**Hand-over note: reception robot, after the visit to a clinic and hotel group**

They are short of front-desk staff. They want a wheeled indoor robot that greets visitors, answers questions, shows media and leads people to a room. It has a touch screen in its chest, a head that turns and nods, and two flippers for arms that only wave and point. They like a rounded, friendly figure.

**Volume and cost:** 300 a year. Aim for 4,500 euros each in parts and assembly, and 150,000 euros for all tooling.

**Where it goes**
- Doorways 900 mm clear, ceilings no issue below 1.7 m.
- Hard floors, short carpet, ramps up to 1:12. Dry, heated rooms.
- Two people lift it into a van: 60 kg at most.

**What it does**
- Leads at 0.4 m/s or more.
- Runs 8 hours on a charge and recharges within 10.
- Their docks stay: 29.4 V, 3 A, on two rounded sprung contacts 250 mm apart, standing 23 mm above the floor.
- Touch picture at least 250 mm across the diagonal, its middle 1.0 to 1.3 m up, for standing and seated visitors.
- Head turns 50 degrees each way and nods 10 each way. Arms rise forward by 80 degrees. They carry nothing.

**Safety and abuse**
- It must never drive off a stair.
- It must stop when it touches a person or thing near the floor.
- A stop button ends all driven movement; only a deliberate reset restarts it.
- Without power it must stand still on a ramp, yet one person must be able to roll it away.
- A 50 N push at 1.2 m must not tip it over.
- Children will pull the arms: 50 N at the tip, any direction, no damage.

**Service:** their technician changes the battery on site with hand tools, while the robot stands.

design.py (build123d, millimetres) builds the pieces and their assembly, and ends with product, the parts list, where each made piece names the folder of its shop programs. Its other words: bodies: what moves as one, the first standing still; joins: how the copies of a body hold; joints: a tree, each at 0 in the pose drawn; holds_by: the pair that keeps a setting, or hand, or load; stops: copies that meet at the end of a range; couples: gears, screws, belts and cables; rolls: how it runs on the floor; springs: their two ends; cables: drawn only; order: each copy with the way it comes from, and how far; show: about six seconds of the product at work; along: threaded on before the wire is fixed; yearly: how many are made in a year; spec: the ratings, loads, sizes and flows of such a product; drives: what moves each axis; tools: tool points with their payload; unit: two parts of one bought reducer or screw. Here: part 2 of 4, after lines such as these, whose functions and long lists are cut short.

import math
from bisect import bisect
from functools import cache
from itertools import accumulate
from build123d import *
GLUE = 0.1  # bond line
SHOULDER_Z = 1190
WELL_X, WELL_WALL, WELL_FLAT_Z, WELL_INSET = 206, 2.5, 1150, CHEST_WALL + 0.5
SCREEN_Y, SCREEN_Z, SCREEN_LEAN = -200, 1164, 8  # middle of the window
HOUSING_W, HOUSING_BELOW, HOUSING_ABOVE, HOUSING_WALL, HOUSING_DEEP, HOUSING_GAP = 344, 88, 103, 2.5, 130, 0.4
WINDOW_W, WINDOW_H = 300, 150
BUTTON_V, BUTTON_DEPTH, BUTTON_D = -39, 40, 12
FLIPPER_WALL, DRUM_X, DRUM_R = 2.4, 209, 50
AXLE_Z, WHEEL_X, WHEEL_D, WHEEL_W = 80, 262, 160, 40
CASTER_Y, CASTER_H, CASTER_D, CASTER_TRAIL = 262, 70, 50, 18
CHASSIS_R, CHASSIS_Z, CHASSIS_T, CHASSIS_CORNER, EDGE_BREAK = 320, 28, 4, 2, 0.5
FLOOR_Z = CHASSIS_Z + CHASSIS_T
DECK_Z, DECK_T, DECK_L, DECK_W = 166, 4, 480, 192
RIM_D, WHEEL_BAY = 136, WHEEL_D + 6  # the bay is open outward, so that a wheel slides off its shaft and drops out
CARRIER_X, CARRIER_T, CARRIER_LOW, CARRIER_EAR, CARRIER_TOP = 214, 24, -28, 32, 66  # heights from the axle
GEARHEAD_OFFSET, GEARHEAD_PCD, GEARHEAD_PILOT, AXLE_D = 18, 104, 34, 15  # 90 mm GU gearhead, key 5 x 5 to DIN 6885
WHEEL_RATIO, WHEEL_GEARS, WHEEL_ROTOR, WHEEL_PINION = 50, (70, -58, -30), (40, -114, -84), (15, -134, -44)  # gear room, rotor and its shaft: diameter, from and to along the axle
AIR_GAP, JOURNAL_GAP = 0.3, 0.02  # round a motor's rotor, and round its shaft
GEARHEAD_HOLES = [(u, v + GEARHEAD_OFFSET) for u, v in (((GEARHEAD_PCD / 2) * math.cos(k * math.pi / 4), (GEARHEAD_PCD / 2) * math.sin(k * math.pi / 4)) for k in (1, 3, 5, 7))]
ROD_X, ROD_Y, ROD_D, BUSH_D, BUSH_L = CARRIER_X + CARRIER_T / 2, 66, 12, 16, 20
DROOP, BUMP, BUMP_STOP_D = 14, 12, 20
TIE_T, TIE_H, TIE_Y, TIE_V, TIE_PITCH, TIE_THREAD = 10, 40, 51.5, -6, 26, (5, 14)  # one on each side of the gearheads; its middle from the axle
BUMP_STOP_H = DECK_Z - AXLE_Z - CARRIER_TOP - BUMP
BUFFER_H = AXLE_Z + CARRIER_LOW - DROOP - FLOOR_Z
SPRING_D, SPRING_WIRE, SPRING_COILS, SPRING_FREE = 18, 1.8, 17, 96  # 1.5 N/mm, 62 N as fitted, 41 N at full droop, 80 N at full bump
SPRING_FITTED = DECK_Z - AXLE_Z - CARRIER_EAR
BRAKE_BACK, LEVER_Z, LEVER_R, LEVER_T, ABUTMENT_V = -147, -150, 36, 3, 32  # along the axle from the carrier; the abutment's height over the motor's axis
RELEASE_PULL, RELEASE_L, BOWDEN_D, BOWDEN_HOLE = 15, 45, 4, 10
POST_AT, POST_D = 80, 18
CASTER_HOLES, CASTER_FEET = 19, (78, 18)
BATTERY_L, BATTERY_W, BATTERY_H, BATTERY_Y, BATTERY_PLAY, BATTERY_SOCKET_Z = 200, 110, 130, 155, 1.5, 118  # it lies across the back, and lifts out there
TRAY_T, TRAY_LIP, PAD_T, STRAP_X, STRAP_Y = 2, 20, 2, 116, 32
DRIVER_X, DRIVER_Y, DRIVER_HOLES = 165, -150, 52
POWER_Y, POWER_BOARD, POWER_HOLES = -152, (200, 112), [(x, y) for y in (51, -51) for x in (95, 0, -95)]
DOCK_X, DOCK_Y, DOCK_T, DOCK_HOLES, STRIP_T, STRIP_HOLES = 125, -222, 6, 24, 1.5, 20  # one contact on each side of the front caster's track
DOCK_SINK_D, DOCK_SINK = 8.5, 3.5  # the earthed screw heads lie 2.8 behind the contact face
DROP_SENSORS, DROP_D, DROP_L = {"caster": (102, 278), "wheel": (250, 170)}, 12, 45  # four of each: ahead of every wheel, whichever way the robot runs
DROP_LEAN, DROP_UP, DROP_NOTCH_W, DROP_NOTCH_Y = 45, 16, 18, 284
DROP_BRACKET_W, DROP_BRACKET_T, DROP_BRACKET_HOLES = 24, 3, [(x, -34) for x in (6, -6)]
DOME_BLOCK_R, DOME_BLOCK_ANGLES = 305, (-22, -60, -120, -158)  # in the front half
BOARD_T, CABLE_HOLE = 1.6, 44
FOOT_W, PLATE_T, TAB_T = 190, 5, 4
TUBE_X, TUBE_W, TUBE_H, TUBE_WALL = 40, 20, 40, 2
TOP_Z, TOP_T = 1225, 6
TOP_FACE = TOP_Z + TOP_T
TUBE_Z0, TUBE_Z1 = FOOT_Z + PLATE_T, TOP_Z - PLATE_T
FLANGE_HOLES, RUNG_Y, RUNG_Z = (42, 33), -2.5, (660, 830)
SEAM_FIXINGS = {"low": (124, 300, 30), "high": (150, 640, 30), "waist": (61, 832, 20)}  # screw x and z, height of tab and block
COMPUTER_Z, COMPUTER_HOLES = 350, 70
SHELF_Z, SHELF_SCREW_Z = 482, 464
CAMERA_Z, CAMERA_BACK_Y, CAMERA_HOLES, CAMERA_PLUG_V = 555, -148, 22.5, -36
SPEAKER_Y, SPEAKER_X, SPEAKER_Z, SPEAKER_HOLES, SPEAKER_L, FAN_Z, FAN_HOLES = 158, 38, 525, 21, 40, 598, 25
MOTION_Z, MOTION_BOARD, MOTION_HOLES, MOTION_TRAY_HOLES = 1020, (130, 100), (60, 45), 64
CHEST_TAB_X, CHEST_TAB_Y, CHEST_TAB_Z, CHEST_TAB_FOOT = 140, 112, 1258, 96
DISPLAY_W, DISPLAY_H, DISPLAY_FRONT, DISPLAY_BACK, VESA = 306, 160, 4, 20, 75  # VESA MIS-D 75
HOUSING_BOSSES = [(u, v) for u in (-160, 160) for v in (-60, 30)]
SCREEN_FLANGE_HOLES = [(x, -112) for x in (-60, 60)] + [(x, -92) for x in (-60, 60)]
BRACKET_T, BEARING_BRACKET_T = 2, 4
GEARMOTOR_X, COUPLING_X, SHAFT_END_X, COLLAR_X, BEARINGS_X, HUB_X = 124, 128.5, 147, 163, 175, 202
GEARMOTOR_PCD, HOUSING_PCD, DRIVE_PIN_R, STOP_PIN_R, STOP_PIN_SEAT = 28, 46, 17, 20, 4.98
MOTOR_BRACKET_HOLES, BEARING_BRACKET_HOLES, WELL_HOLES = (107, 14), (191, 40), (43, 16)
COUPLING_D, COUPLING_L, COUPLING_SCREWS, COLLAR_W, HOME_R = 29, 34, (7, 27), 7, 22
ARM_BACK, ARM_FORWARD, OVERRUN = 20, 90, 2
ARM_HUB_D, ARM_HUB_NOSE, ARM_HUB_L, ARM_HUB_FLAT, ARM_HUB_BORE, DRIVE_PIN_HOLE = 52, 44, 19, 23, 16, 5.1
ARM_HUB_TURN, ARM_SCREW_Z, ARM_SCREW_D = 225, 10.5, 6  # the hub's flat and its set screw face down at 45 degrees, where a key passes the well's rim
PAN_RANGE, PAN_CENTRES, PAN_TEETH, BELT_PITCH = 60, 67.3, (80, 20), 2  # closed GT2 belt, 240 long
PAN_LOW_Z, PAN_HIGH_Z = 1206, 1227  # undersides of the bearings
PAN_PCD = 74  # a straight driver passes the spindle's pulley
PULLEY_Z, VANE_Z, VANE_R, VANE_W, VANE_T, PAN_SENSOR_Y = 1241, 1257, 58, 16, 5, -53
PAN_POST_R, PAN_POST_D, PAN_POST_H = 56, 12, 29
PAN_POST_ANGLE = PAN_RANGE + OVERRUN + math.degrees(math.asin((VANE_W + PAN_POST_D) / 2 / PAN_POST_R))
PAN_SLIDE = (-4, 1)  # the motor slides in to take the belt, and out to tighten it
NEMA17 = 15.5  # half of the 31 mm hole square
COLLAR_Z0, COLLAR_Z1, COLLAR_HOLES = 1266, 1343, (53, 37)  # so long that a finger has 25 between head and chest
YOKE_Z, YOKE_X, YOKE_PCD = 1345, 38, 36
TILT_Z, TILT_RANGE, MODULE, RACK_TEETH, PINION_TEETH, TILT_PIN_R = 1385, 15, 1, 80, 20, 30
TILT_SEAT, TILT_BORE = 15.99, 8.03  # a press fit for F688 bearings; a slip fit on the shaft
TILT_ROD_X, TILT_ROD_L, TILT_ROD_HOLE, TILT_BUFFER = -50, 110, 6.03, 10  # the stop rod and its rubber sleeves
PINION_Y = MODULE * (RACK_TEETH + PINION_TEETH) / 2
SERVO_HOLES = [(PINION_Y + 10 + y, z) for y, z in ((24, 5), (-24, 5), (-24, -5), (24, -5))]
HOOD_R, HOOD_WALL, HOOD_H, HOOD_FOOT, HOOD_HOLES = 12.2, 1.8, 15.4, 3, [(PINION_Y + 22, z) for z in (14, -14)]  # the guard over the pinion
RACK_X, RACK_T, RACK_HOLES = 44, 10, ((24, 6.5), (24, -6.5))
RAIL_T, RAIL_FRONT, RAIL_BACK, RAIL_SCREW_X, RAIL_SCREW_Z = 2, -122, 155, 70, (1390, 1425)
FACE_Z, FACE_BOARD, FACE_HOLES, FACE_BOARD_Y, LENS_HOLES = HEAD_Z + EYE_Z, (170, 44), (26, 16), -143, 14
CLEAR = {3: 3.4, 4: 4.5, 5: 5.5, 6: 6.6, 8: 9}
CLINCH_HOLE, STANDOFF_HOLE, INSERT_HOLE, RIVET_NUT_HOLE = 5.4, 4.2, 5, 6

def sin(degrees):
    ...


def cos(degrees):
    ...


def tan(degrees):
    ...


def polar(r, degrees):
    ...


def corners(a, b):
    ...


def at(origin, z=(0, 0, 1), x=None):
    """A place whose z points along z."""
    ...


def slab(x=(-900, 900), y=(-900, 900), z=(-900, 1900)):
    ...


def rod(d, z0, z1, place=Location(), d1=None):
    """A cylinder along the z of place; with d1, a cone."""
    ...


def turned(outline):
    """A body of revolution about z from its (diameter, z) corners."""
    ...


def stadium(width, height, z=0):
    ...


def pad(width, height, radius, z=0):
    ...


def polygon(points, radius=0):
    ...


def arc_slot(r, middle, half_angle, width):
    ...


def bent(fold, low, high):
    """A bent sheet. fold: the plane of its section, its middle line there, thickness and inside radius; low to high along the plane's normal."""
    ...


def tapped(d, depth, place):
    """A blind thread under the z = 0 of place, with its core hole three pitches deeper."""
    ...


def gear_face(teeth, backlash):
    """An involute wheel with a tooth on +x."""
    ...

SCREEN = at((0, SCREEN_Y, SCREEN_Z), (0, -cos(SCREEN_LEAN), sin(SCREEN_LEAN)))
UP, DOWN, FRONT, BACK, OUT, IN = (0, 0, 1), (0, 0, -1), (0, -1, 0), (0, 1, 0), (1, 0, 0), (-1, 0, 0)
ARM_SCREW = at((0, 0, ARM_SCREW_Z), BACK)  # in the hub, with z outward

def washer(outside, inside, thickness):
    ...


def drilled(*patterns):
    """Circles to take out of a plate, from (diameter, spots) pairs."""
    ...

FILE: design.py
ROD_SPOTS, POST_SPOTS = [(s * ROD_X, y) for s in (1, -1) for y in (ROD_Y, -ROD_Y)], corners(POST_AT, POST_AT)
BOWDEN_SPOTS = [(s * (CARRIER_X + LEVER_Z), s * LEVER_R) for s in (1, -1)]
CASTER_SPOTS = [(x, s * CASTER_Y + y) for s in (-1, 1) for x, y in corners(*CASTER_FEET)]
STRAP_SPOTS = [(x, BATTERY_Y + y) for x, y in corners(STRAP_X, STRAP_Y)]
DRIVER_SPOTS = [(s * DRIVER_X + x, DRIVER_Y) for s in (1, -1) for x in (-DRIVER_HOLES, DRIVER_HOLES)]
POWER_SPOTS = [(x, POWER_Y + y) for x, y in POWER_HOLES]
DOCKS = [(s * DOCK_X, DOCK_Y) for s in (1, -1)]
DOCK_SPOTS = [(x + s * DOCK_HOLES, y) for x, y in DOCKS for s in (1, -1)]
DROP_SPOTS = corners(*DROP_SENSORS["wheel"])
DROP_BRACKETS = [Pos(x, y) * Rot(0, 0, 180 * (y < 0)) for x, y in corners(*DROP_SENSORS["caster"])]
DROP_BRACKET_SPOTS = [tuple((place * Pos(*p)).position)[:2] for place in DROP_BRACKETS for p in DROP_BRACKET_HOLES]
DOME_SPOTS = [polar(DOME_BLOCK_R, turn + a) for turn in (0, 180) for a in DOME_BLOCK_ANGLES]


def chassis_blank():
    with BuildPart() as plate:
        with BuildSketch() as outline:
            Circle(CHASSIS_R)
            with Locations([(s * (CARRIER_X + CARRIER_T + 50), 0) for s in (1, -1)]):
                RectangleRounded(100, WHEEL_BAY, 8, mode=Mode.SUBTRACT)
            with Locations((0, CASTER_Y), (0, -CASTER_Y)):
                Circle(CASTER_D / 2 + CASTER_TRAIL + 5, mode=Mode.SUBTRACT)
            with Locations(DOCKS):
                RectangleRounded(18, 56, 6, mode=Mode.SUBTRACT)
            with Locations(corners(DROP_SENSORS["caster"][0], DROP_NOTCH_Y + 30)):
                SlotOverall(60, DROP_NOTCH_W, rotation=90, mode=Mode.SUBTRACT)
            fillet(outline.vertices().filter_by(lambda v: math.hypot(v.X, v.Y) > CHASSIS_R - 1), CHASSIS_CORNER)
            with GridLocations(20, 0, 5, 1):
                SlotOverall(120, 10, rotation=90, mode=Mode.SUBTRACT)  # air inlets
            add(drilled((CLEAR[6], ROD_SPOTS), (CLEAR[8], POST_SPOTS), (CLEAR[4], DOME_SPOTS), (STANDOFF_HOLE, POWER_SPOTS), (DROP_D, DROP_SPOTS),
                        (4, CASTER_SPOTS + STRAP_SPOTS + DRIVER_SPOTS + DOCK_SPOTS + DROP_BRACKET_SPOTS)), mode=Mode.SUBTRACT)
        extrude(amount=CHASSIS_T)
    return plate.part


def open_rims(face):
    """The outline of a face, and its openings but for the holes that screws and sensors fill."""
    return [face.outer_wire(), *(wire for wire in face.inner_wires() if wire.length > math.pi * (DROP_D + 1))]


def make_chassis_plate():
    """Hands reach under the rim to lift the robot, and cables lie on top, so the cut edges are broken on both faces."""
    with BuildPart() as plate:
        add(chassis_blank())
        chamfer([edge for face in plate.faces().filter_by(Plane.XY) for wire in open_rims(face) for edge in wire.edges()], EDGE_BREAK)
    return plate.part


def make_deck():
    with BuildPart() as deck:
        with BuildSketch():
            add(polygon([(DECK_L / 2, 84), (110, DECK_W / 2), (-110, DECK_W / 2), (-DECK_L / 2, 84), (-DECK_L / 2, -84), (-110, -DECK_W / 2), (110, -DECK_W / 2), (DECK_L / 2, -84)], 14))
            add(drilled((CLEAR[6], ROD_SPOTS), (CLEAR[8], POST_SPOTS), (CABLE_HOLE, [(0, 0)]), (BOWDEN_HOLE, BOWDEN_SPOTS)), mode=Mode.SUBTRACT)
        extrude(amount=DECK_T)
    return deck.part


POST_H, POST_THREAD = DECK_Z - FLOOR_Z, (8, 18)


def pillar(d, thread):
    with BuildPart() as post:
        add(turned([(0, 0), (d - 1, 0), (d, 0.5), (d, POST_H - 0.5), (d - 1, POST_H), (0, POST_H)]))
        add([tapped(*thread, at((0, 0, 0), DOWN)), tapped(*thread, Pos(0, 0, POST_H))], mode=Mode.SUBTRACT)
    return post.part


def make_guide_rod():  # bought to length
    with BuildPart() as guide:
        add(pillar(ROD_D, (6, 14)))
        add([slab(y=sorted((s * 5, s * ROD_D)), z=(POST_H - 14, POST_H - 6)) for s in (1, -1)], mode=Mode.SUBTRACT)  # flats for a 10 spanner
    return guide.part


def make_deck_post():
    return pillar(POST_D, POST_THREAD)


CARRIER_EAR_W, CARRIER_HEAD_W, CARRIER_SINK, CARRIER_SINK_D = 160, 100, 11, 11
TIE_HOLES, TIE_SINK, TIE_SINK_D = [(u, TIE_V + v) for u, v in corners(TIE_Y, TIE_PITCH / 2)], 5.5, 10


def carrier_outline():
    a, b = CARRIER_EAR_W / 2, CARRIER_HEAD_W / 2
    with BuildSketch() as outline:
        add(polygon([(-a, CARRIER_LOW), (a, CARRIER_LOW), (a, CARRIER_EAR), (b, CARRIER_EAR), (b, CARRIER_TOP), (-b, CARRIER_TOP), (-b, CARRIER_EAR), (-a, CARRIER_EAR)]))
        fillet(outline.vertices(), 5.5)
    return outline.sketch


def make_wheel_carrier():
    """z is the axle, y is up."""
    with BuildPart() as carrier:
        extrude(carrier_outline(), amount=CARRIER_T, dir=UP)
        with Locations((0, 0, CARRIER_T)):
            Hole(GEARHEAD_PILOT / 2)
            with Locations(GEARHEAD_HOLES):
                CounterBoreHole(CLEAR[6] / 2, CARRIER_SINK_D / 2, CARRIER_SINK)
            with Locations(TIE_HOLES):
                CounterBoreHole(CLEAR[5] / 2, TIE_SINK_D / 2, TIE_SINK)
        add([rod(BUSH_D, CARRIER_LOW - 1, CARRIER_EAR + 1, at((s * ROD_Y, 0, CARRIER_T / 2), BACK)) for s in (1, -1)], mode=Mode.SUBTRACT)
    return carrier.part


TIE_ENDS = [at((s * CARRIER_X, 0, v * TIE_PITCH / 2), (s, 0, 0)) for s in (1, -1) for v in (1, -1)]


def make_tie_bar():
    """Its ends are milled square, so that the bushes of both carriers stand parallel."""
    with BuildPart() as bar:
        Box(2 * CARRIER_X, TIE_T, TIE_H)
        add([tapped(*TIE_THREAD, place) for place in TIE_ENDS], mode=Mode.SUBTRACT)
    return bar.part


HUB_BOSS_Z, HUB_WEB_Z, HUB_BOSS_D, HUB_RECESS_D, HUB_VENTS = -39, -9, 30, 126, [polar(42, 30 + 60 * k) for k in range(6)]
KEY_W, KEY_TO, HUB_VENT_D = 5, 9.8, 24
HUB_BORE = [(AXLE_D + 1, HUB_BOSS_Z), (AXLE_D, HUB_BOSS_Z + 0.5), (AXLE_D, HUB_WEB_Z)]
HUB_BACK = [(HUB_BOSS_D - 1, HUB_BOSS_Z), (HUB_BOSS_D, HUB_BOSS_Z + 0.5), (HUB_BOSS_D, -WHEEL_W / 2), (RIM_D - 2, -WHEEL_W / 2), (RIM_D, 1 - WHEEL_W / 2)]
HUB_RIM = [(RIM_D - 2, WHEEL_W / 2), (RIM_D, WHEEL_W / 2 - 1)]
HUB_RECESS = [(HUB_RECESS_D + 1, WHEEL_W / 2), (HUB_RECESS_D, WHEEL_W / 2 - 0.5), (HUB_RECESS_D, HUB_WEB_Z)]


def make_wheel_hub():
    with BuildPart() as hub:
        add(turned([*HUB_BORE[::-1], *HUB_BACK, *HUB_RIM[::-1], *HUB_RECESS]))
        add([slab((0, KEY_TO), (-KEY_W / 2, KEY_W / 2), (-50, 0))] + [rod(HUB_VENT_D, -WHEEL_W, 0, Pos(*p)) for p in HUB_VENTS], mode=Mode.SUBTRACT)
    return hub.part


def make_tyre():
    with BuildPart() as tyre:
        add(turned([(RIM_D + GLUE, -WHEEL_W / 2), (WHEEL_D, -WHEEL_W / 2), (WHEEL_D, WHEEL_W / 2), (RIM_D + GLUE, WHEEL_W / 2)]))
        fillet(tyre.edges().filter_by(GeomType.CIRCLE).group_by(SortBy.RADIUS)[-1], 9)
    return tyre.part


def make_suspension_spring():
    return washer(SPRING_D, SPRING_D - 2 * SPRING_WIRE, SPRING_FITTED)


def make_buffer():  # bought
    return washer(CARRIER_T, ROD_D + 0.5, BUFFER_H)


def hat(half, height, foot, t):
    return Plane.XZ, ((-foot, t / 2), (-half, t / 2), (-half, height + t / 2), (half, height + t / 2), (half, t / 2), (foot, t / 2)), t, t


CASTER_FOLD = hat(61.5, CASTER_H - FLOOR_Z, CASTER_FEET[0] + 11, 4)
STRAP_FOLD = hat(BATTERY_L / 2 + BATTERY_PLAY + 1, BATTERY_H + PAD_T, STRAP_X + 9, 2)
TRAY_HALF = BATTERY_W / 2 + BATTERY_PLAY + TRAY_T / 2
TRAY_FOLD = (Plane.YZ, ((-TRAY_HALF, TRAY_LIP), (-TRAY_HALF, TRAY_T / 2), (TRAY_HALF, TRAY_T / 2), (TRAY_HALF, TRAY_LIP)), TRAY_T, TRAY_T)


def make_caster_bracket():
    with BuildPart() as bracket:
        add(bent(CASTER_FOLD, -28, 28))
        add([rod(CLEAR[4], -1, 5, Pos(*p)) for p in corners(*CASTER_FEET)] + [rod(4, 10, 50, Pos(*p)) for p in corners(CASTER_HOLES, CASTER_HOLES)], mode=Mode.SUBTRACT)
    return bracket.part


DROP_SEAT = at((0, 0, DROP_UP), (0, -sin(DROP_LEAN), cos(DROP_LEAN)))  # on the bracket; the sensor looks along -z
DROP_FOLD = (Plane.YZ, ((DROP_BRACKET_HOLES[0][1] - 8, DROP_BRACKET_T / 2), ((DROP_BRACKET_T / 2 - DROP_UP) / tan(DROP_LEAN), DROP_BRACKET_T / 2), (14 * cos(DROP_LEAN), DROP_UP + 14 * sin(DROP_LEAN))),
             DROP_BRACKET_T, DROP_BRACKET_T)


def make_sensor_bracket():
    with BuildPart() as bracket:
        add(bent(DROP_FOLD, -DROP_BRACKET_W / 2, DROP_BRACKET_W / 2))
        add([rod(CLEAR[4], -1, DROP_BRACKET_T + 1, Pos(*p)) for p in DROP_BRACKET_HOLES] + [rod(DROP_D + 0.3, -DROP_BRACKET_T, DROP_BRACKET_T, DROP_SEAT)], mode=Mode.SUBTRACT)
    return bracket.part


def make_battery_strap():
    with BuildPart() as strap:
        add(bent(STRAP_FOLD, -12.5, 12.5))
        add([rod(CLEAR[4], -1, 5, Pos(s * STRAP_X, 0)) for s in (1, -1)], mode=Mode.SUBTRACT)
    return strap.part


def plate(width, length, radius, thickness, *patterns):
    with BuildPart() as flat:
        with BuildSketch():
            RectangleRounded(width, length, radius)
            if patterns:
                add(drilled(*patterns), mode=Mode.SUBTRACT)
        extrude(amount=thickness)
    return flat.part


def make_battery_tray():
    """Its lips hold the pack fore and aft; the straps' screws pass through it."""
    with BuildPart() as tray:
        add(bent(TRAY_FOLD, -STRAP_X - 9, STRAP_X + 9))
        add([rod(CLEAR[4], -1, TRAY_T + 1, Pos(*p)) for p in corners(STRAP_X, STRAP_Y)], mode=Mode.SUBTRACT)
    return tray.part


BATTERY_PAD = (BATTERY_L - 20, 24, 3)


def make_battery_pad():
    return plate(*BATTERY_PAD, PAD_T + 1)  # squeezed by a third


STRIP_STUDS, DOCK_SCREWS = [(0, STRIP_HOLES), (0, -STRIP_HOLES)], [(DOCK_HOLES, 0), (-DOCK_HOLES, 0)]


def make_dock_carrier():
    with BuildPart() as carrier:
        add(plate(2 * DOCK_HOLES + 16, 70, 6, DOCK_T, (CLEAR[4], DOCK_SCREWS), (CLEAR[3], STRIP_STUDS)))
        add([rod(DOCK_SINK_D, -1, DOCK_SINK, Pos(*p)) for p in DOCK_SCREWS], mode=Mode.SUBTRACT)
    return carrier.part


def make_charging_strip():
    """Its studs are pressed in flush, so the dock's contact wipes a smooth face."""
    return plate(30, 62, 4, STRIP_T, (3, STRIP_STUDS))


def make_power_board():
    return plate(*POWER_BOARD, 2, BOARD_T, (3.2, POWER_HOLES))


# ---------------------------------------------------------------- the frame
def make_frame_foot():
    return plate(FOOT_W, FOOT_W, 14, PLATE_T, (CLEAR[8], POST_SPOTS), (CABLE_HOLE, [(0, 0)]), (BOWDEN_HOLE, BOWDEN_SPOTS))


TUBE_HOLES = (COMPUTER_Z - COMPUTER_HOLES, COMPUTER_Z + COMPUTER_HOLES, SHELF_SCREW_Z, MOTION_Z - MOTION_TRAY_HOLES, MOTION_Z + MOTION_TRAY_HOLES)


def make_frame_tube():
    """Drilled for rivet nuts in both narrow walls, so that it fits either way round."""
    with BuildPart() as tube:
        with BuildSketch():
            RectangleRounded(TUBE_W, TUBE_H, 2 * TUBE_WALL)
            RectangleRounded(TUBE_W - 2 * TUBE_WALL, TUBE_H - 2 * TUBE_WALL, TUBE_WALL, mode=Mode.SUBTRACT)
        extrude(amount=TUBE_Z1 - TUBE_Z0)
        add([rod(RIVET_NUT_HOLE, -30, 30, at((0, 0, z - TUBE_Z0), BACK)) for z in TUBE_HOLES], mode=Mode.SUBTRACT)
    return tube.part


def make_frame_flange():
    """Flush with the tubes' outer faces, which the shoulder motors pass on their way down; each tube is welded on its other three sides."""
    return plate(2 * TUBE_X + TUBE_W, 88, 12, PLATE_T, (48, [(0, 0)]), (5, corners(*FLANGE_HOLES)))


def frame_tab(level):
    x, _, height = SEAM_FIXINGS[level]
    root = TUBE_X + TUBE_W / 2
    with BuildPart() as tab:
        with BuildSketch() as outline:
            Rectangle(x + 7.5 - root, height, align=(Align.MIN, Align.CENTER))
            fillet(outline.vertices().group_by(Axis.X)[-1], 4)
            add(drilled((CLEAR[4], [(x - root, 0)])), mode=Mode.SUBTRACT)
        extrude(amount=TAB_T)
    return tab.part


def make_low_tab():
    return frame_tab("low")


def make_high_tab():
    return frame_tab("high")


def make_waist_tab():
    return frame_tab("waist")


def make_frame_rung():
    """The cables that run up the frame are tied to it."""
    with BuildPart() as rung:
        with BuildSketch():
            Rectangle(2 * TUBE_X - TUBE_W, 16)
            add(drilled((5, [(x, 0) for x in (-18, 0, 18)])), mode=Mode.SUBTRACT)
        extrude(amount=TAB_T)
    return rung.part


def shelf(side, reach, top, t):
    """A Z from the frame's face out to an upright at reach."""
    y = side * (TUBE_H + t) / 2
    return Plane.YZ, ((y, SHELF_SCREW_Z - 10), (y, SHELF_Z), (reach + t / 2, SHELF_Z), (reach + t / 2, top)), t, t


CAMERA_FOLD = shelf(-1, CAMERA_BACK_Y, CAMERA_Z + CAMERA_HOLES + 10, 2)
SPEAKER_FOLD = shelf(1, SPEAKER_Y, FAN_Z + 34, 3)
SPEAKER_SPOTS = [(s * SPEAKER_X + x, SPEAKER_Z + z) for s in (1, -1) for x, z in corners(SPEAKER_HOLES, SPEAKER_HOLES)]
FAN_SPOTS = [(x, FAN_Z + z) for x, z in corners(FAN_HOLES, FAN_HOLES)]


def make_camera_bracket():
    with BuildPart() as bracket:
        add(bent(CAMERA_FOLD, -52, 52))
        extrude(polygon([(52, 0), (-52, 0), (-52, -35), (-18, -125), (-18, -160), (18, -160), (18, -125), (52, -35)]), amount=700, dir=UP, mode=Mode.INTERSECT)
        add([rod(CLEAR[4], 10, 30, at((s * TUBE_X, 0, SHELF_SCREW_Z), FRONT)) for s in (1, -1)], mode=Mode.SUBTRACT)
        add([rod(d, 120, 160, at((0, 0, CAMERA_Z + v), FRONT)) for d, v in ((CLEAR[3], CAMERA_HOLES), (CLEAR[3], -CAMERA_HOLES), (14, CAMERA_PLUG_V))], mode=Mode.SUBTRACT)
    return bracket.part


def make_speaker_bracket():
    with BuildPart() as bracket:
        add(bent(SPEAKER_FOLD, -68, 68))
        add([slab(sorted((s * 33, s * 80)), z=(SPEAKER_Z + 31, 700)) for s in (1, -1)], mode=Mode.SUBTRACT)
        extrude(Pos(0, 80, SHELF_Z - 5) * pad(100, 76, 12), amount=10, dir=UP, mode=Mode.SUBTRACT)
        add([rod(CLEAR[4], 10, 30, at((s * TUBE_X, 0, SHELF_SCREW_Z), BACK)) for s in (1, -1)], mode=Mode.SUBTRACT)
        add([rod(d, 150, 170, at((x, 0, z), BACK)) for d, spots in ((3, SPEAKER_SPOTS + FAN_SPOTS), (46, [(s * SPEAKER_X, SPEAKER_Z) for s in (1, -1)]), (57, [(0, FAN_Z)])) for x, z in spots], mode=Mode.SUBTRACT)
    return bracket.part


def make_board_tray():
    return plate(MOTION_BOARD[0] + 10, 2 * MOTION_TRAY_HOLES + 20, 6, 2, (CLEAR[4], corners(TUBE_X, MOTION_TRAY_HOLES)), (STANDOFF_HOLE, corners(*MOTION_HOLES)))


def make_motion_board():
    return plate(*MOTION_BOARD, 2, BOARD_T, (3.2, corners(*MOTION_HOLES)))


PAN_SPOTS = [polar(PAN_PCD / 2, 45 + 90 * k) for k in range(4)]
PAN_MOTOR_SPOTS = [(x, PAN_CENTRES + y) for x, y in corners(NEMA17, NEMA17)]
PAN_POST_SPOTS = [polar(PAN_POST_R, -90 + s * PAN_POST_ANGLE) for s in (1, -1)]
MOTOR_SCREW_X, FLAG_X = (COUPLING_X + x for x in COUPLING_SCREWS)  # the screw in the coupling's hub is the home flag, 15 clear of the steel bracket
COLLAR_SCREW_X = COLLAR_X + COLLAR_W / 2
SENSOR_SPOTS = [(FLAG_X, 0), (-FLAG_X, 0), (0, PAN_SENSOR_Y)]
CHEST_TAB_SPOTS = [(x + s * 8, y) for x, y in corners(CHEST_TAB_X, CHEST_TAB_FOOT) for s in (1, -1)]
PAN_HOUSING_D = 46


def motor_slot(spot, width):
    return Pos(spot[0], spot[1] + sum(PAN_SLIDE) / 2) * stadium(width, width + PAN_SLIDE[1] - PAN_SLIDE[0])


def top_plate_blank():
    with BuildPart() as top:
        with BuildSketch():
            add(polygon([(200, 60), (164, 126), (-164, 126), (-200, 60), (-200, -60), (-164, -126), (164, -126), (200, -60)], 12))
            with Locations(corners(122, 54)):
                RectangleRounded(90, 48, 12, mode=Mode.SUBTRACT)
            with Locations((74, 103), (-74, 103)):
                RectangleRounded(76, 24, 10, mode=Mode.SUBTRACT)
            add(motor_slot((0, PAN_CENTRES), 22.5), mode=Mode.SUBTRACT)
            add(drilled((PAN_HOUSING_D + 0.3, [(0, 0)]), (8, SENSOR_SPOTS), (CLEAR[6], [(s * x, 0) for s in (1, -1) for x in (MOTOR_SCREW_X, COLLAR_SCREW_X)]),
                        (CLEAR[5], corners(*FLANGE_HOLES)), (6, PAN_POST_SPOTS), (CLEAR[4], corners(*MOTOR_BRACKET_HOLES) + corners(*BEARING_BRACKET_HOLES)),
                        (4, CHEST_TAB_SPOTS + SCREEN_FLANGE_HOLES + corners(*COLLAR_HOLES)), (3, PAN_SPOTS)), mode=Mode.SUBTRACT)
        extrude(amount=TOP_T)
    return top.part


def make_top_plate():
    with BuildPart() as top:
        add(top_plate_blank())
        for spot in PAN_MOTOR_SPOTS:
            extrude(motor_slot(spot, CLEAR[3]), amount=TOP_T, dir=UP, mode=Mode.SUBTRACT)
    return top.part


CHEST_TAB_FOLD = (Plane.YZ, ((CHEST_TAB_Y - CHEST_TAB_FOOT + 9, 1), (1, 1), (1, CHEST_TAB_Z - TOP_FACE + 9)), 2, 2)

def make_chest_tab():
    with BuildPart() as tab:
        add(bent(CHEST_TAB_FOLD, -15, 15))
        add([rod(CLEAR[4], -1, 3, Pos(s * 8, CHEST_TAB_Y - CHEST_TAB_FOOT)) for s in (1, -1)] + [rod(CLINCH_HOLE, -1, 3, at((0, 0, CHEST_TAB_Z - TOP_FACE), BACK))], mode=Mode.SUBTRACT)
    return tab.part


def behind_screen(v):
    """y and z of the screen bracket's middle, so far up from the window's centre."""
    point = (SCREEN * Pos(0, v, -DISPLAY_BACK - 1)).position
    return point.Y, point.Z


SCREEN_FOLD = (Plane.YZ, (behind_screen(-70), behind_screen((TOP_FACE + 1 - behind_screen(0)[1]) / cos(SCREEN_LEAN)), (-82, TOP_FACE + 1)), 2, 2)


def make_screen_bracket():
    with BuildPart() as bracket:
        add(bent(SCREEN_FOLD, -166, 166))
        add([SCREEN * slab(sorted((s * 75, s * 200)), (40, 200)) for s in (1, -1)], mode=Mode.SUBTRACT)
        add(SCREEN * slab((156, 200), (BUTTON_V - 9, BUTTON_V + 9), (-30, 0)), mode=Mode.SUBTRACT)  # the talk button passes here
        for s in (1, -1):
            extrude(SCREEN * Pos(s * 98, -15, -DISPLAY_BACK - 3) * pad(84, 72, 12), amount=4, mode=Mode.SUBTRACT)
        add([rod(d, -DISPLAY_BACK - 3, -DISPLAY_BACK + 1, SCREEN * Pos(*p)) for d, spots in ((5, HOUSING_BOSSES), (CLEAR[4], corners(VESA / 2, VESA / 2))) for p in spots], mode=Mode.SUBTRACT)
        add([rod(CLEAR[4], TOP_Z, TOP_FACE + 3, Pos(*p)) for p in SCREEN_FLANGE_HOLES], mode=Mode.SUBTRACT)
    return bracket.part


SCREEN_GASKET = ((DISPLAY_W + 3, DISPLAY_H + 1, 2), (WINDOW_W + 1, WINDOW_H + 1, 2))


def make_screen_gasket():
    with BuildPart() as gasket:
        with BuildSketch():
            RectangleRounded(*SCREEN_GASKET[0])
            RectangleRounded(*SCREEN_GASKET[1], mode=Mode.SUBTRACT)
        extrude(amount=DISPLAY_FRONT - HOUSING_WALL + 1)  # squeezed to 1.5
    return gasket.part


# ---------------------------------------------------------------- the shoulders, about their axis
def hanger(x, low, tip, t):
    """An angle under the top plate."""
    top = TOP_Z - SHOULDER_Z - t / 2
    return Plane.XZ, ((x, low), (x, top), (tip, top)), t, t


MOTOR_BRACKET_FOLD = hanger(GEARMOTOR_X + BRACKET_T / 2, -24, MOTOR_BRACKET_HOLES[0] - 10, BRACKET_T)
BEARING_BRACKET_FOLD = hanger(BEARINGS_X - BEARING_BRACKET_T / 2, -32, BEARING_BRACKET_HOLES[0] + 9, BEARING_BRACKET_T)
GEARMOTOR_SPOTS = [polar(GEARMOTOR_PCD / 2, 45 + 90 * k) for k in range(4)]
HOUSING_SPOTS = [polar(HOUSING_PCD / 2, 45 + 90 * k) for k in range(4)]
ACROSS = at((0, 0, 0), OUT)
HOUSING_D, HOUSING_L, HOUSING_BORE, STOP_SLOT = 56, 26, 23, (5.4, 5)
STOP_OFFSET, STOP_SWING = (ARM_FORWARD - ARM_BACK) / 2, (ARM_FORWARD + ARM_BACK) / 2 + OVERRUN
STOP_SPOTS = [polar(STOP_PIN_R, 90 + s * STOP_OFFSET) for s in (1, -1)]  # one for the left arm, one for the right


def shoulder_bracket(fold, half_width, flange_hole, flange_holes, *patterns):
    with BuildPart() as bracket:
        add(bent(fold, -half_width, half_width))
        add([rod(d, 100, 200, ACROSS * Pos(*p)) for d, spots in patterns for p in spots], mode=Mode.SUBTRACT)
        add([rod(flange_hole, 25, 40, Pos(flange_holes[0], s * flange_holes[1])) for s in (1, -1)], mode=Mode.SUBTRACT)
    return bracket.part


def make_motor_bracket():
    return shoulder_bracket(MOTOR_BRACKET_FOLD, 25, CLINCH_HOLE, MOTOR_BRACKET_HOLES, (20.2, [(0, 0)]), (CLEAR[3], GEARMOTOR_SPOTS))


def make_bearing_bracket():
    return shoulder_bracket(BEARING_BRACKET_FOLD, 53, 4, BEARING_BRACKET_HOLES, (24, [(0, 0)]), (CLEAR[3], HOUSING_SPOTS), (CLEAR[4], corners(*WELL_HOLES)))


HOUSING_OUTSIDE = [(HOUSING_D - 2, 0), (HOUSING_D, 1), (HOUSING_D, HOUSING_L - 0.5), (HOUSING_D - 1, HOUSING_L)]
HOUSING_INSIDE = [(29, 0), (28, 0.5), (28, HOUSING_BORE), (24, HOUSING_BORE), (24, HOUSING_L)]
HOUSING_THREAD = (3, 8)


def stop_slot(narrower=0):
    return arc_slot(STOP_PIN_R, 90, STOP_SWING - 0.6, STOP_SLOT[0] - narrower)


def make_shoulder_housing():
    """Two 6001 bearings, 28 H7; the stop pin runs in the arc slot."""
    with BuildPart() as housing:
        add(turned([*HOUSING_OUTSIDE, *HOUSING_INSIDE[::-1]]))
        extrude(Pos(0, 0, HOUSING_L) * stop_slot(), amount=STOP_SLOT[1], dir=DOWN, mode=Mode.SUBTRACT)
        add([tapped(*HOUSING_THREAD, at((*p, 0), DOWN)) for p in HOUSING_SPOTS], mode=Mode.SUBTRACT)
    return housing.part


def make_shoulder_spacer():
    return washer(27.9, 24, HOUSING_BORE - 2 * 8)


SHAFT_SEAT, SHAFT_FLANGE, SHAFT_FACE = (x - SHAFT_END_X for x in (BEARINGS_X + HOUSING_BORE, HUB_X, DRUM_X))
SHAFT_FLAT = (5, COLLAR_X + COLLAR_W - SHAFT_END_X)  # from the axis, length
SHAFT_STUB_D, SHAFT_L = ARM_HUB_BORE - 0.03, SHAFT_FACE + ARM_HUB_L
SHAFT_OUTLINE = [(11, 0), (12, 0.5), (12, SHAFT_SEAT), (16.5, SHAFT_SEAT), (16.5, SHAFT_FLANGE), (49, SHAFT_FLANGE), (50, SHAFT_FLANGE + 0.5), (50, SHAFT_FACE),
                 (SHAFT_STUB_D, SHAFT_FACE), (SHAFT_STUB_D, SHAFT_L - 0.5), (SHAFT_STUB_D - 1, SHAFT_L)]
SHAFT_GROOVE = (13, SHAFT_FACE + ARM_SCREW_Z - 3.5, SHAFT_FACE + ARM_SCREW_Z + 3.5)  # the arm's set screw bears in it, so that its burr doesn't lock the hub on
DRIVE_PIN_SPOT = polar(DRIVE_PIN_R, ARM_HUB_TURN)


def make_shoulder_shaft():
    """The centre hole stays in its end."""
    d, z0, z1 = SHAFT_GROOVE
    with BuildPart() as shaft:
        add(turned([(0, 2.5), (5 * tan(30), 0), *SHAFT_OUTLINE, (0, SHAFT_L)]))
        add([slab(y=(SHAFT_FLAT[0], 10), z=(-1, SHAFT_FLAT[1])), turned([(d, z0), (ARM_HUB_BORE + 1, z0), (ARM_HUB_BORE + 1, z1), (d, z1)])], mode=Mode.SUBTRACT)
        add([rod(STOP_PIN_SEAT, SHAFT_FLANGE - 1, SHAFT_FACE + 1, Pos(*p)) for p in (*STOP_SPOTS, DRIVE_PIN_SPOT)], mode=Mode.SUBTRACT)
    return shaft.part


SHAFT_COLLAR_BORE, SHAFT_COLLAR_OUTLINE = 12.03, [(25, 0), (25, COLLAR_W), (16.5, COLLAR_W), (16.5, BEARINGS_X - COLLAR_X)]


def make_shaft_collar():
    """Holds the shaft in its bearings."""
    with BuildPart() as collar:
        add(turned([(SHAFT_COLLAR_BORE, 0), *SHAFT_COLLAR_OUTLINE, (SHAFT_COLLAR_BORE, SHAFT_COLLAR_OUTLINE[-1][1])]))
        add(rod(4, 0, 20, at((0, 0, COLLAR_SCREW_X - COLLAR_X), BACK)), mode=Mode.SUBTRACT)
    return collar.part


FELT_RING = (72, 55)


def make_felt_ring():
    return washer(*FELT_RING, DRUM_X - WELL_X + 0.5)  # wipes the drum


ARM_HUB_OUTSIDE = [(ARM_HUB_NOSE - 1, 0), (ARM_HUB_NOSE, 0.5), (ARM_HUB_NOSE, FLIPPER_WALL + GLUE), (ARM_HUB_D - 1, FLIPPER_WALL + GLUE), (ARM_HUB_D, FLIPPER_WALL + GLUE + 0.5),
                   (ARM_HUB_D, ARM_HUB_L - 0.5), (ARM_HUB_D - 1, ARM_HUB_L)]
ARM_HUB_INSIDE = [(ARM_HUB_BORE + 1, 0), (ARM_HUB_BORE, 0.5), (ARM_HUB_BORE, ARM_HUB_L)]


def make_arm_hub():
    """Bonded into the flipper with epoxy, and keyed there by its flat. A pin drives it, and one set screw holds it on the shaft, so that no plastic is clamped."""
    with BuildPart() as hub:
        add(turned([*ARM_HUB_OUTSIDE, *ARM_HUB_INSIDE[::-1]]))
        add(slab(y=(ARM_HUB_FLAT, ARM_HUB_D)), mode=Mode.SUBTRACT)
        add([rod(ARM_SCREW_D, 0, ARM_HUB_D, ARM_SCREW), rod(DRIVE_PIN_HOLE, -1, ARM_HUB_L + 1, Pos(DRIVE_PIN_R, 0))], mode=Mode.SUBTRACT)
    return hub.part


# ---------------------------------------------------------------- neck and head
PAN_TOP = PAN_HIGH_Z + 7
PAN_BOTTOM = PAN_LOW_Z - 3
PAN_HOUSING_H, PAN_SEAT, PAN_FLANGE_D = PAN_TOP - PAN_BOTTOM, TOP_FACE - PAN_BOTTOM, PAN_PCD + 10
PAN_OUTSIDE = [(PAN_HOUSING_D - 2, 0), (PAN_HOUSING_D, 1), (PAN_HOUSING_D, PAN_SEAT), (PAN_FLANGE_D, PAN_SEAT), (PAN_FLANGE_D, PAN_HOUSING_H)]
PAN_LIP_D = 35  # the circlip's lugs pass through it
PAN_INSIDE = [(38, PAN_HOUSING_H), (37, PAN_HOUSING_H - 0.5), (37, 3), (PAN_LIP_D, 3), (PAN_LIP_D, 0)]


def make_pan_housing():
    """Two 6805 bearings, 37 H7."""
    with BuildPart() as housing:
        add(turned([*PAN_OUTSIDE, *PAN_INSIDE]))
        add([rod(CLEAR[3], PAN_SEAT - 1, PAN_HOUSING_H + 1, Pos(*p)) for p in PAN_SPOTS], mode=Mode.SUBTRACT)
    return housing.part


def make_pan_spacer():
    return washer(36.9, 33, PAN_HIGH_Z - PAN_LOW_Z - 7)


def make_bearing_retainer():
    with BuildPart() as ring:
        with BuildSketch():
            Circle(PAN_FLANGE_D / 2)
            add(drilled((33, [(0, 0)]), (CLEAR[3], PAN_SPOTS)), mode=Mode.SUBTRACT)
        extrude(amount=2)
    return ring.part


SPINDLE_Z, SPINDLE_BORE, SPINDLE_FLAT = PAN_LOW_Z - 5, 18, 13
SPINDLE_SEAT, SPINDLE_SHOULDER, SPINDLE_FACE = (z - SPINDLE_Z for z in (PAN_TOP, VANE_Z + VANE_T, YOKE_Z))
SPINDLE_GROOVE = (23.9, 3.7, 5)  # DIN 471 for a 25 shaft
SPINDLE_OUTLINE = [(24, 0), (25, 0.5), (25, SPINDLE_SEAT), (28, SPINDLE_SEAT), (28, SPINDLE_SHOULDER), (31, SPINDLE_SHOULDER), (31, SPINDLE_FACE - 8), (48, SPINDLE_FACE - 8), (48, SPINDLE_FACE),
                   (24, SPINDLE_FACE), (24, SPINDLE_FACE + 2), (23, SPINDLE_FACE + 2.5)]
YOKE_SPOTS = [polar(YOKE_PCD / 2, 45 + 90 * k) for k in range(4)]


def make_pan_spindle():
    d, z0, z1 = SPINDLE_GROOVE
    with BuildPart() as spindle:
        add(turned([(SPINDLE_BORE, 0), *SPINDLE_OUTLINE, (SPINDLE_BORE, SPINDLE_OUTLINE[-1][1])]))
        add(turned([(d, z0), (26, z0), (26, z1), (d, z1)]), mode=Mode.SUBTRACT)
        add([slab(y=sorted((s * SPINDLE_FLAT, s * 20)), z=(SPINDLE_SEAT - 1, SPINDLE_SHOULDER)) for s in (1, -1)], mode=Mode.SUBTRACT)
        add([rod(4, SPINDLE_FACE - 9, SPINDLE_FACE + 1, Pos(*p)) for p in YOKE_SPOTS], mode=Mode.SUBTRACT)
    return spindle.part


def make_pan_vane():
    """Meets the stop posts, and passes over the home sensor."""
    with BuildPart() as vane:
        with BuildSketch() as outline:
            Circle(20)
            Rectangle(VANE_W, VANE_R, align=(Align.CENTER, Align.MAX))
            fillet(outline.vertices().filter_by(lambda v: v.Y < -10), 2)
            add(Face(Wire.make_circle(14.2)) & Face.make_rect(40, 2 * SPINDLE_FLAT + 0.3), mode=Mode.SUBTRACT)
        extrude(amount=VANE_T)
    return vane.part


def make_pan_stop_post():
    return washer(PAN_POST_D, CLEAR[6], PAN_POST_H)


TILT_UP = TILT_Z - YOKE_Z
YOKE_FOLD = (Plane.XZ, ((1.5 - YOKE_X, TILT_UP + 18), (1.5 - YOKE_X, 1.5), (YOKE_X - 1.5, 1.5), (YOKE_X - 1.5, TILT_UP + 18)), 3, 3)


def make_yoke():
    with BuildPart() as yoke:
        add(bent(YOKE_FOLD, -94, 40))
        add([slab((-50, 0), (26, 100)), slab(y=(26, 100), z=(-1, TILT_UP - 18)), slab(y=(-50, -26), z=(-1, TILT_UP - 18))], mode=Mode.SUBTRACT)
        add([rod(24.2, -1, 4)] + [rod(CLEAR[4], -1, 4, Pos(*p)) for p in YOKE_SPOTS], mode=Mode.SUBTRACT)
        axis = at((0, 0, TILT_UP), OUT)
        add([rod(TILT_SEAT, -50, 50, axis), rod(TILT_ROD_HOLE, -50, 50, axis * Pos(-TILT_PIN_R, 0)), axis * slab((PINION_Y - 10.3, PINION_Y + 30.3), (-10.3, 10.3), (0, 50))], mode=Mode.SUBTRACT)
        add([rod(3, 0, 50, axis * Pos(*p)) for p in SERVO_HOLES + HOOD_HOLES], mode=Mode.SUBTRACT)
    return yoke.part


def make_pinion_guard():
    """A hood that closes on the rack's teeth to 1.5, so that a finger in the neck opening can't reach the mesh. z is the tilt axis."""
    def hood(r, z0, z1):
        return [rod(2 * r, z0, z1, Pos(PINION_Y, 0)), slab((PINION_Y - 20, PINION_Y), (-r, r), (z0, z1))]

    with BuildPart() as guard:
        add(hood(HOOD_R + HOOD_WALL, 0, HOOD_H))
        add(slab((PINION_Y, HOOD_HOLES[0][0] + 5), (-18, 18), (0, HOOD_FOOT)))
        add(hood(HOOD_R, -1, HOOD_H - HOOD_WALL), mode=Mode.SUBTRACT)
        add(slab(y=(-10.4, 10.4), z=(-1, HOOD_FOOT)), mode=Mode.SUBTRACT)  # the servo's case
        add([rod(MODULE * (RACK_TEETH + 2) + 3, -1, HOOD_H + 1), rod(7, 0, HOOD_H + 1, Pos(PINION_Y, 0))], mode=Mode.SUBTRACT)
        add([rod(CLEAR[3], -1, HOOD_FOOT + 1, Pos(*p)) for p in HOOD_HOLES], mode=Mode.SUBTRACT)
    return guard.part


def rail_fold(side):
    x = RACK_X + RACK_T + RAIL_T / 2 if side > 0 else -RACK_X - RAIL_T / 2
    tip = side * (RAIL_SCREW_X + 10)
    return Plane.XY, ((tip, RAIL_FRONT + RAIL_T / 2), (x, RAIL_FRONT + RAIL_T / 2), (x, RAIL_BACK - RAIL_T / 2), (tip, RAIL_BACK - RAIL_T / 2)), RAIL_T, RAIL_T


def head_rail(side):
    """Carries both head shells on the tilt shaft."""
    with BuildPart() as rail:
        add(bent(rail_fold(side), -20, 52))
        extrude(Plane.YZ.offset(-100) * polygon([(-130, -7), (-100, -7), (-60, -20), (40, -20), (130, 28), (160, 28), (160, 53), (130, 53), (130, 52), (60, 24), (-45, 24), (-100, 52), (-100, 53), (-130, 53)]), amount=200, dir=OUT, mode=Mode.INTERSECT)
        add([rod(TILT_BORE, -70, 70, ACROSS), rod(CLINCH_HOLE, 140, 160, at((side * RAIL_SCREW_X, 0, RAIL_SCREW_Z[1] - TILT_Z), BACK))], mode=Mode.SUBTRACT)
        add([rod(CLEAR[4], 110, 130, at((side * RAIL_SCREW_X, 0, z - TILT_Z), FRONT)) for z in RAIL_SCREW_Z], mode=Mode.SUBTRACT)
        if side > 0:
            add([rod(CLEAR[4], 40, 60, ACROSS * Pos(*p)) for p in RACK_HOLES], mode=Mode.SUBTRACT)
        extrude(Plane.YZ.offset(-60) * arc_slot(TILT_PIN_R, 180, TILT_RANGE + OVERRUN - 1, TILT_BUFFER + 1), amount=120, dir=OUT, mode=Mode.SUBTRACT)
    return rail.part


def make_left_head_rail():
    return head_rail(1)


def make_right_head_rail():
    return head_rail(-1)


RACK_BACKLASH = 0.08


def rack_blank():
    tip, half = MODULE * (RACK_TEETH / 2 + 1), 5.5 * 360 / RACK_TEETH
    with BuildPart() as blank:
        with BuildSketch():
            with BuildLine():
                ThreePointArc(polar(tip, -half), (tip, 0), polar(tip, half))
                Polyline(polar(tip, half), polar(tip - 5, half), (0, 12))
                ThreePointArc((0, 12), (-12, 0), (0, -12))
                Polyline((0, -12), polar(tip - 5, -half), polar(tip, -half))
            make_face()
            add(drilled((TILT_BORE, [(0, 0)]), (4, RACK_HOLES)), mode=Mode.SUBTRACT)
        extrude(amount=RACK_T)
    return blank.part


def make_tilt_rack():
    with BuildPart() as rack:
        add(rack_blank())
        extrude(gear_face(RACK_TEETH, RACK_BACKLASH), amount=RACK_T, dir=UP, mode=Mode.INTERSECT)
    return rack.part


TILT_SHAFT_D, TILT_SHAFT_X = 8, -RACK_X - RAIL_T - 4
TILT_SHAFT_L = RACK_X + RACK_T + RAIL_T + 4 - TILT_SHAFT_X
TILT_GROOVES = (7, 0.95, (4 - 0.95, TILT_SHAFT_L - 4))  # for DIN 6799 clips: diameter, width, places


def make_tilt_shaft():
    d, width, places = TILT_GROOVES
    with BuildPart() as shaft:
        add(turned([(0, 0), (TILT_SHAFT_D - 1, 0), (TILT_SHAFT_D, 0.5), (TILT_SHAFT_D, TILT_SHAFT_L - 0.5), (TILT_SHAFT_D - 1, TILT_SHAFT_L), (0, TILT_SHAFT_L)]))
        add([turned([(d, z), (9, z), (9, z + width), (d, z + width)]) for z in places], mode=Mode.SUBTRACT)
    return shaft.part


def make_tilt_spacer():
    return washer(10.4, 8.2, RACK_X - YOKE_X - 1.25)


def make_face_board():
    return plate(*FACE_BOARD, 12, BOARD_T, (3.2, corners(*FACE_HOLES)), (16, [(0, 0)]))


# ---------------------------------------------------------------- bought parts, to their catalogue sizes, but for casters, display, microphones and button
def built(solids, less=()):
    with BuildPart() as part:
        for solid in solids:
            add(solid)
        if less:
            add(list(less), mode=Mode.SUBTRACT)
    return part.part


def hexagon(across, z0, z1):
    return Solid.extrude(Face(Wire.make_polygon([(*polar(across / 2 / cos(30), 60 * k), z0) for k in range(6)])), (0, 0, z1 - z0))


def block(width, length, radius, z0, z1, y=0):
    return Solid.extrude(Pos(0, y, z0) * pad(width, length, radius).face(), (0, 0, z1 - z0))


def shank(d, length):
    return [(0, -length), (0.8 * d, -length), (d, 0.1 * d - length), (d, 0)]


@cache
def make_cap_screw(d, length):
    head, key = {3: (5.5, 2.5), 4: (7, 3), 5: (8.5, 4), 6: (10, 5), 8: (13, 6)}[d]
    return built([turned([*shank(d, length), (head, 0), (head, 0.9 * d), (head - 0.2 * d, d), (0, d)])], [hexagon(key, 0.45 * d, d)])


@cache
def make_button_screw(d, length):
    head, high, key = {3: (5.7, 1.65, 2), 4: (7.6, 2.2, 2.5), 6: (10.5, 3.3, 4), 8: (14, 4.4, 5)}[d]
    return built([turned([*shank(d, length), (head, 0), (head, 0.15 * high), (0.85 * head, 0.55 * high), (0.5 * head, high), (0, high)])], [hexagon(key, 0.35 * high, high)])


@cache
def make_set_screw(d, length):
    return built([turned([*shank(d, length), (0, 0)])], [hexagon(d / 2, -2, 0)])


@cache
def make_tapping_screw(d, length):
    head, high = 1.88 * d, 0.82 * d
    return built([turned([(0, -length), (0.2 * d, -length), (d, 0.8 * d - length), (d, 0), (head, 0), (head, 0.55 * high), (0.66 * head, high), (0, high)])],
                 [slab((-w, w), (-h, h), (0.5 * high, high)) for w, h in ((0.45 * d, 0.1 * d), (0.1 * d, 0.45 * d))])


@cache
def make_nut(d, across, high):
    return built([hexagon(across, 0, high)], [rod(d, 0, high)])


def make_clinch_stud():
    return built([turned([(0, 0), (3, 0), (3, 11.6), (2.3, 12), (0, 12)])])


@cache
def make_dowel(d, length):
    return built([turned([(0, 0), (0.8 * d, 0), (d, 0.1 * d), (d, length - 0.1 * d), (0.8 * d, length), (0, length)])])


@cache
def make_insert():
    return built([rod(INSERT_HOLE, -8, 0)], [rod(4, -8, 0)])


@cache
def make_clinch_nut():
    return built([turned([(4, -0.9), (CLINCH_HOLE, -0.9), (CLINCH_HOLE, 0), (7.9, 0), (7.9, 2), (4, 2)])])


def make_rivet_nut():
    return built([turned([(4.8, 0), (RIVET_NUT_HOLE, 0), (RIVET_NUT_HOLE, -10), (4, -10), (4, -4), (4.8, -4)])])


@cache
def make_ring(outside, inside, length):
    """A standoff, bush, washer, sleeve or one ring of a bearing."""
    return washer(outside, inside, length)


def make_flanged_outer_ring():
    return built([turned([(11.1, 0), (16, 0), (16, 4), (18, 4), (18, 5), (11.1, 5)])])


def make_e_clip():
    return built([rod(14, 0, 0.9)], [rod(7, 0, 0.9), slab((-3.2, 3.2), (0, 8), (0, 1))])


def make_circlip():
    """DIN 471: 3 wide at the back, lugs of 4.4 with holes of 2."""
    lugs = [Pos(*polar((SPINDLE_GROOVE[0] + 4.4) / 2, 90 + s * 13)) for s in (1, -1)]
    return built([rod(28.6, 0, 1.2, Pos(0, -0.65)), *(rod(4.4, 0, 1.2, p * Pos(0, -0.1)) for p in lugs)], [rod(SPINDLE_GROOVE[0], 0, 1.2), slab((-1.5, 1.5), (0, 20), (0, 2)), *(rod(2, 0, 2, p) for p in lugs)])


COLLAR_POST_H = COLLAR_Z0 - TOP_FACE


def make_collar_post():
    return built([hexagon(7, 0, COLLAR_POST_H), rod(4, -6, 0)], [rod(4, COLLAR_POST_H - 10, COLLAR_POST_H)])


def rotor(core, shaft):
    """A gearmotor's rotor, whose shaft ends in the first pinion."""
    return built([rod(*core), rod(*shaft)])


def room_round(size, gap):
    d, z0, z1 = size
    return rod(d + 2 * gap, z0 - AIR_GAP, z1 + AIR_GAP)


def make_wheel_motor():
    """Gearhead 90 square with its shaft 18 below the middle, and the flat motor behind it."""
    return built([block(90, 90, 7, -65, 0, GEARHEAD_OFFSET), block(90, 90, 16, -75, -65, GEARHEAD_OFFSET), rod(86, -122, -75, Pos(0, GEARHEAD_OFFSET)), rod(GEARHEAD_PILOT - 0.04, 0, 7)],
                 [rod(20.04, -30, 7), *(MOTOR_AXIS * room for room in (rod(*WHEEL_GEARS), room_round(WHEEL_ROTOR, AIR_GAP), room_round(WHEEL_PINION, JOURNAL_GAP)))]
                 + [rod(6, -16, 0, Pos(*p)) for p in GEARHEAD_HOLES])


MOTOR_AXIS = Pos(0, GEARHEAD_OFFSET)


def make_wheel_motor_rotor():
    return rotor(WHEEL_ROTOR, WHEEL_PINION)


def make_wheel_brake():
    """On the motor's back. Its spring applies it; current or its lever releases it. The arm is the abutment of the lever's cable."""
    left, right, top = LEVER_R - 6, LEVER_R + 6, ABUTMENT_V + LEVER_T
    arm = Solid.extrude(Pos(0, 0, BRAKE_BACK) * polygon([(0, 0), (20, 0), (right, ABUTMENT_V), (right, top), (left, top), (0, 15)]).face(), (0, 0, LEVER_T))
    return built([MOTOR_AXIS * solid for solid in (rod(48, BRAKE_BACK, -122), arm, slab((left, right), (ABUTMENT_V, top), (LEVER_Z - 6, BRAKE_BACK)))],
                 [rod(12.04, BRAKE_BACK, BRAKE_BACK + 10, MOTOR_AXIS), MOTOR_AXIS * room_round(WHEEL_PINION, AIR_GAP), rod(BOWDEN_D + 0.2, ABUTMENT_V, top, MOTOR_AXIS * at((LEVER_R, 0, LEVER_Z), BACK))])


def make_brake_lever():
    """Its face cam lifts the brake's armature, and its switch opens the brake's circuit, so that the driver won't run."""
    low, high = LEVER_Z - LEVER_T / 2, LEVER_Z + LEVER_T / 2
    return built([MOTOR_AXIS * solid for solid in (rod(20, low, BRAKE_BACK - 0.1), rod(12, low, BRAKE_BACK + 9.9), slab((0, LEVER_R), (-5, 5), (low, high)), rod(10, low, high, Pos(LEVER_R, 0)))])


def make_release_sleeve():
    return built([rod(16, 0, 2), rod(BUTTON_D, -14, 0), rod(11, -RELEASE_L, -14)], [rod(5.05, -RELEASE_L, 2), rod(9, -RELEASE_L, 8 - RELEASE_L + RELEASE_PULL)])


def make_release_knob():
    """Pulled, and given a quarter turn, it stays out."""
    return built([turned([(0, 4 - RELEASE_L), (8.9, 4 - RELEASE_L), (8.9, 8 - RELEASE_L), (5, 8 - RELEASE_L), (5, 2), (9, 2), (9, 8), (20, 11), (20, 15), (17, 17), (0, 17)])])


def make_bump_stop():
    return built([rod(BUMP_STOP_D, 0, BUMP_STOP_H)])


def make_wheel_motor_shaft():
    return built([turned([(0, WHEEL_GEARS[1] + 0.1), (20, WHEEL_GEARS[1] + 0.1), (20, 9), (AXLE_D - 0.02, 9), (AXLE_D - 0.02, 37.5), (AXLE_D - 1, 38), (0, 38)])], [slab((4.5, 10), (-KEY_W / 2, KEY_W / 2), (11, 36)), rod(5, 24, 38)])


def make_wheel_key():
    return built([slab((0, KEY_W), (-KEY_W / 2, KEY_W / 2), (0, 25))])


def make_caster_plate():
    return built([block(50, 50, 5, -2.5, 0), rod(36, -7, -2.5), rod(10, -12.1, -7), rod(16, -14, -12.1)], [rod(CLEAR[4], -3, 0, Pos(*p)) for p in corners(CASTER_HOLES, CASTER_HOLES)])


CASTER_AXLE = at((0, CASTER_TRAIL, CASTER_D / 2 - CASTER_H), OUT)


def make_caster_fork():
    drop = CASTER_D / 2 - CASTER_H
    cheek = polygon([(-12, -8), (13, -8), (CASTER_TRAIL + 10, drop - 8), (CASTER_TRAIL - 8, drop - 8)], 3).face()
    return built([rod(38, -12, -7), *(Solid.extrude(Plane.YZ.offset(x) * cheek, (2.5, 0, 0)) for x in (-13.5, 11)), rod(8, -15, 15, CASTER_AXLE)], [rod(10.05, -13, -6)])


def make_caster_wheel():
    with BuildPart() as wheel:
        add(rod(CASTER_D, -10.8, 10.8))
        fillet(wheel.edges().filter_by(GeomType.CIRCLE), 5)
        add(rod(8.05, -11, 11), mode=Mode.SUBTRACT)
    return wheel.part


def make_battery():
    """Its XT60 socket is sunk in the left end, between the straps."""
    with BuildPart() as pack:
        add(slab((-BATTERY_L / 2, BATTERY_L / 2), (-BATTERY_W / 2, BATTERY_W / 2), (0, BATTERY_H)))
        fillet(pack.edges().filter_by(Axis.X), 5)
        add(slab((BATTERY_L / 2 - 8, BATTERY_L), (-8, 8), (BATTERY_SOCKET_Z - 4.2, BATTERY_SOCKET_Z + 4.2)), mode=Mode.SUBTRACT)
    return pack.part


def make_wheel_driver():
    return built([block(2 * DRIVER_HOLES + 12, 60, 3, 0, 3), block(88, 60, 2, 3, 30), slab((-36, 36), (30, 39), (6, 18))],
                 [rod(CLEAR[4], 0, 3, Pos(s * DRIVER_HOLES, 0)) for s in (1, -1)] + [slab((x - 2, x + 2), z=(24, 30)) for x in range(-36, 37, 8)])


@cache
def make_barrel_sensor(d, length):
    """A threaded sensor that looks along -z."""
    return built([rod(d, 0, length - 4), rod(d - 2, length - 4, length)])


def make_computer():
    return built([block(104, 2 * COMPUTER_HOLES + 14, 5, 0, 2), block(126, 116, 6, 2, 46)],
                 [rod(CLEAR[4], 0, 2, Pos(*p)) for p in corners(TUBE_X, COMPUTER_HOLES)] + [slab((x - 2, x + 2), (-48, 48), (41, 46)) for x in range(-48, 49, 8)])


def make_depth_camera():
    return built([block(25, 90, 12, 0, 24.5), *(rod(d, 24.5, 25, Pos(0, y)) for d, y in ((12, -25), (8, -4), (12, 25)))], [rod(3, 0, 5, Pos(0, s * CAMERA_HOLES)) for s in (1, -1)])


def make_speaker():
    """The cone, and the sealed cup behind it."""
    return built([block(52, 52, 6, 0, 2), rod(50, 2, SPEAKER_L, d1=47)], [rod(42, 0, 9, d1=18)] + [rod(CLEAR[3], 0, 2, Pos(*p)) for p in corners(SPEAKER_HOLES, SPEAKER_HOLES)])


def make_fan():
    frame = built([block(60, 60, 4, 0, 15)], [rod(57, 0, 15)] + [rod(CLEAR[3], 0, 15, Pos(*p)) for p in corners(FAN_HOLES, FAN_HOLES)])
    return built([frame, *(Rot(0, 0, 360 * k / 7) * Pos(0, 0, 7.5) * Rot(40, 0, 0) * slab((10, 29), (-6, 6), (-0.5, 0.5)) for k in range(7)), rod(26, 1, 14)])


def make_grommet(hole, bore):
    t = DECK_T + PLATE_T
    return built([turned([(bore, -2), (hole + 3, -2), (hole + 3, 0), (hole, 0), (hole, t), (hole + 6, t), (hole + 6, t + 2), (bore, t + 2)])])
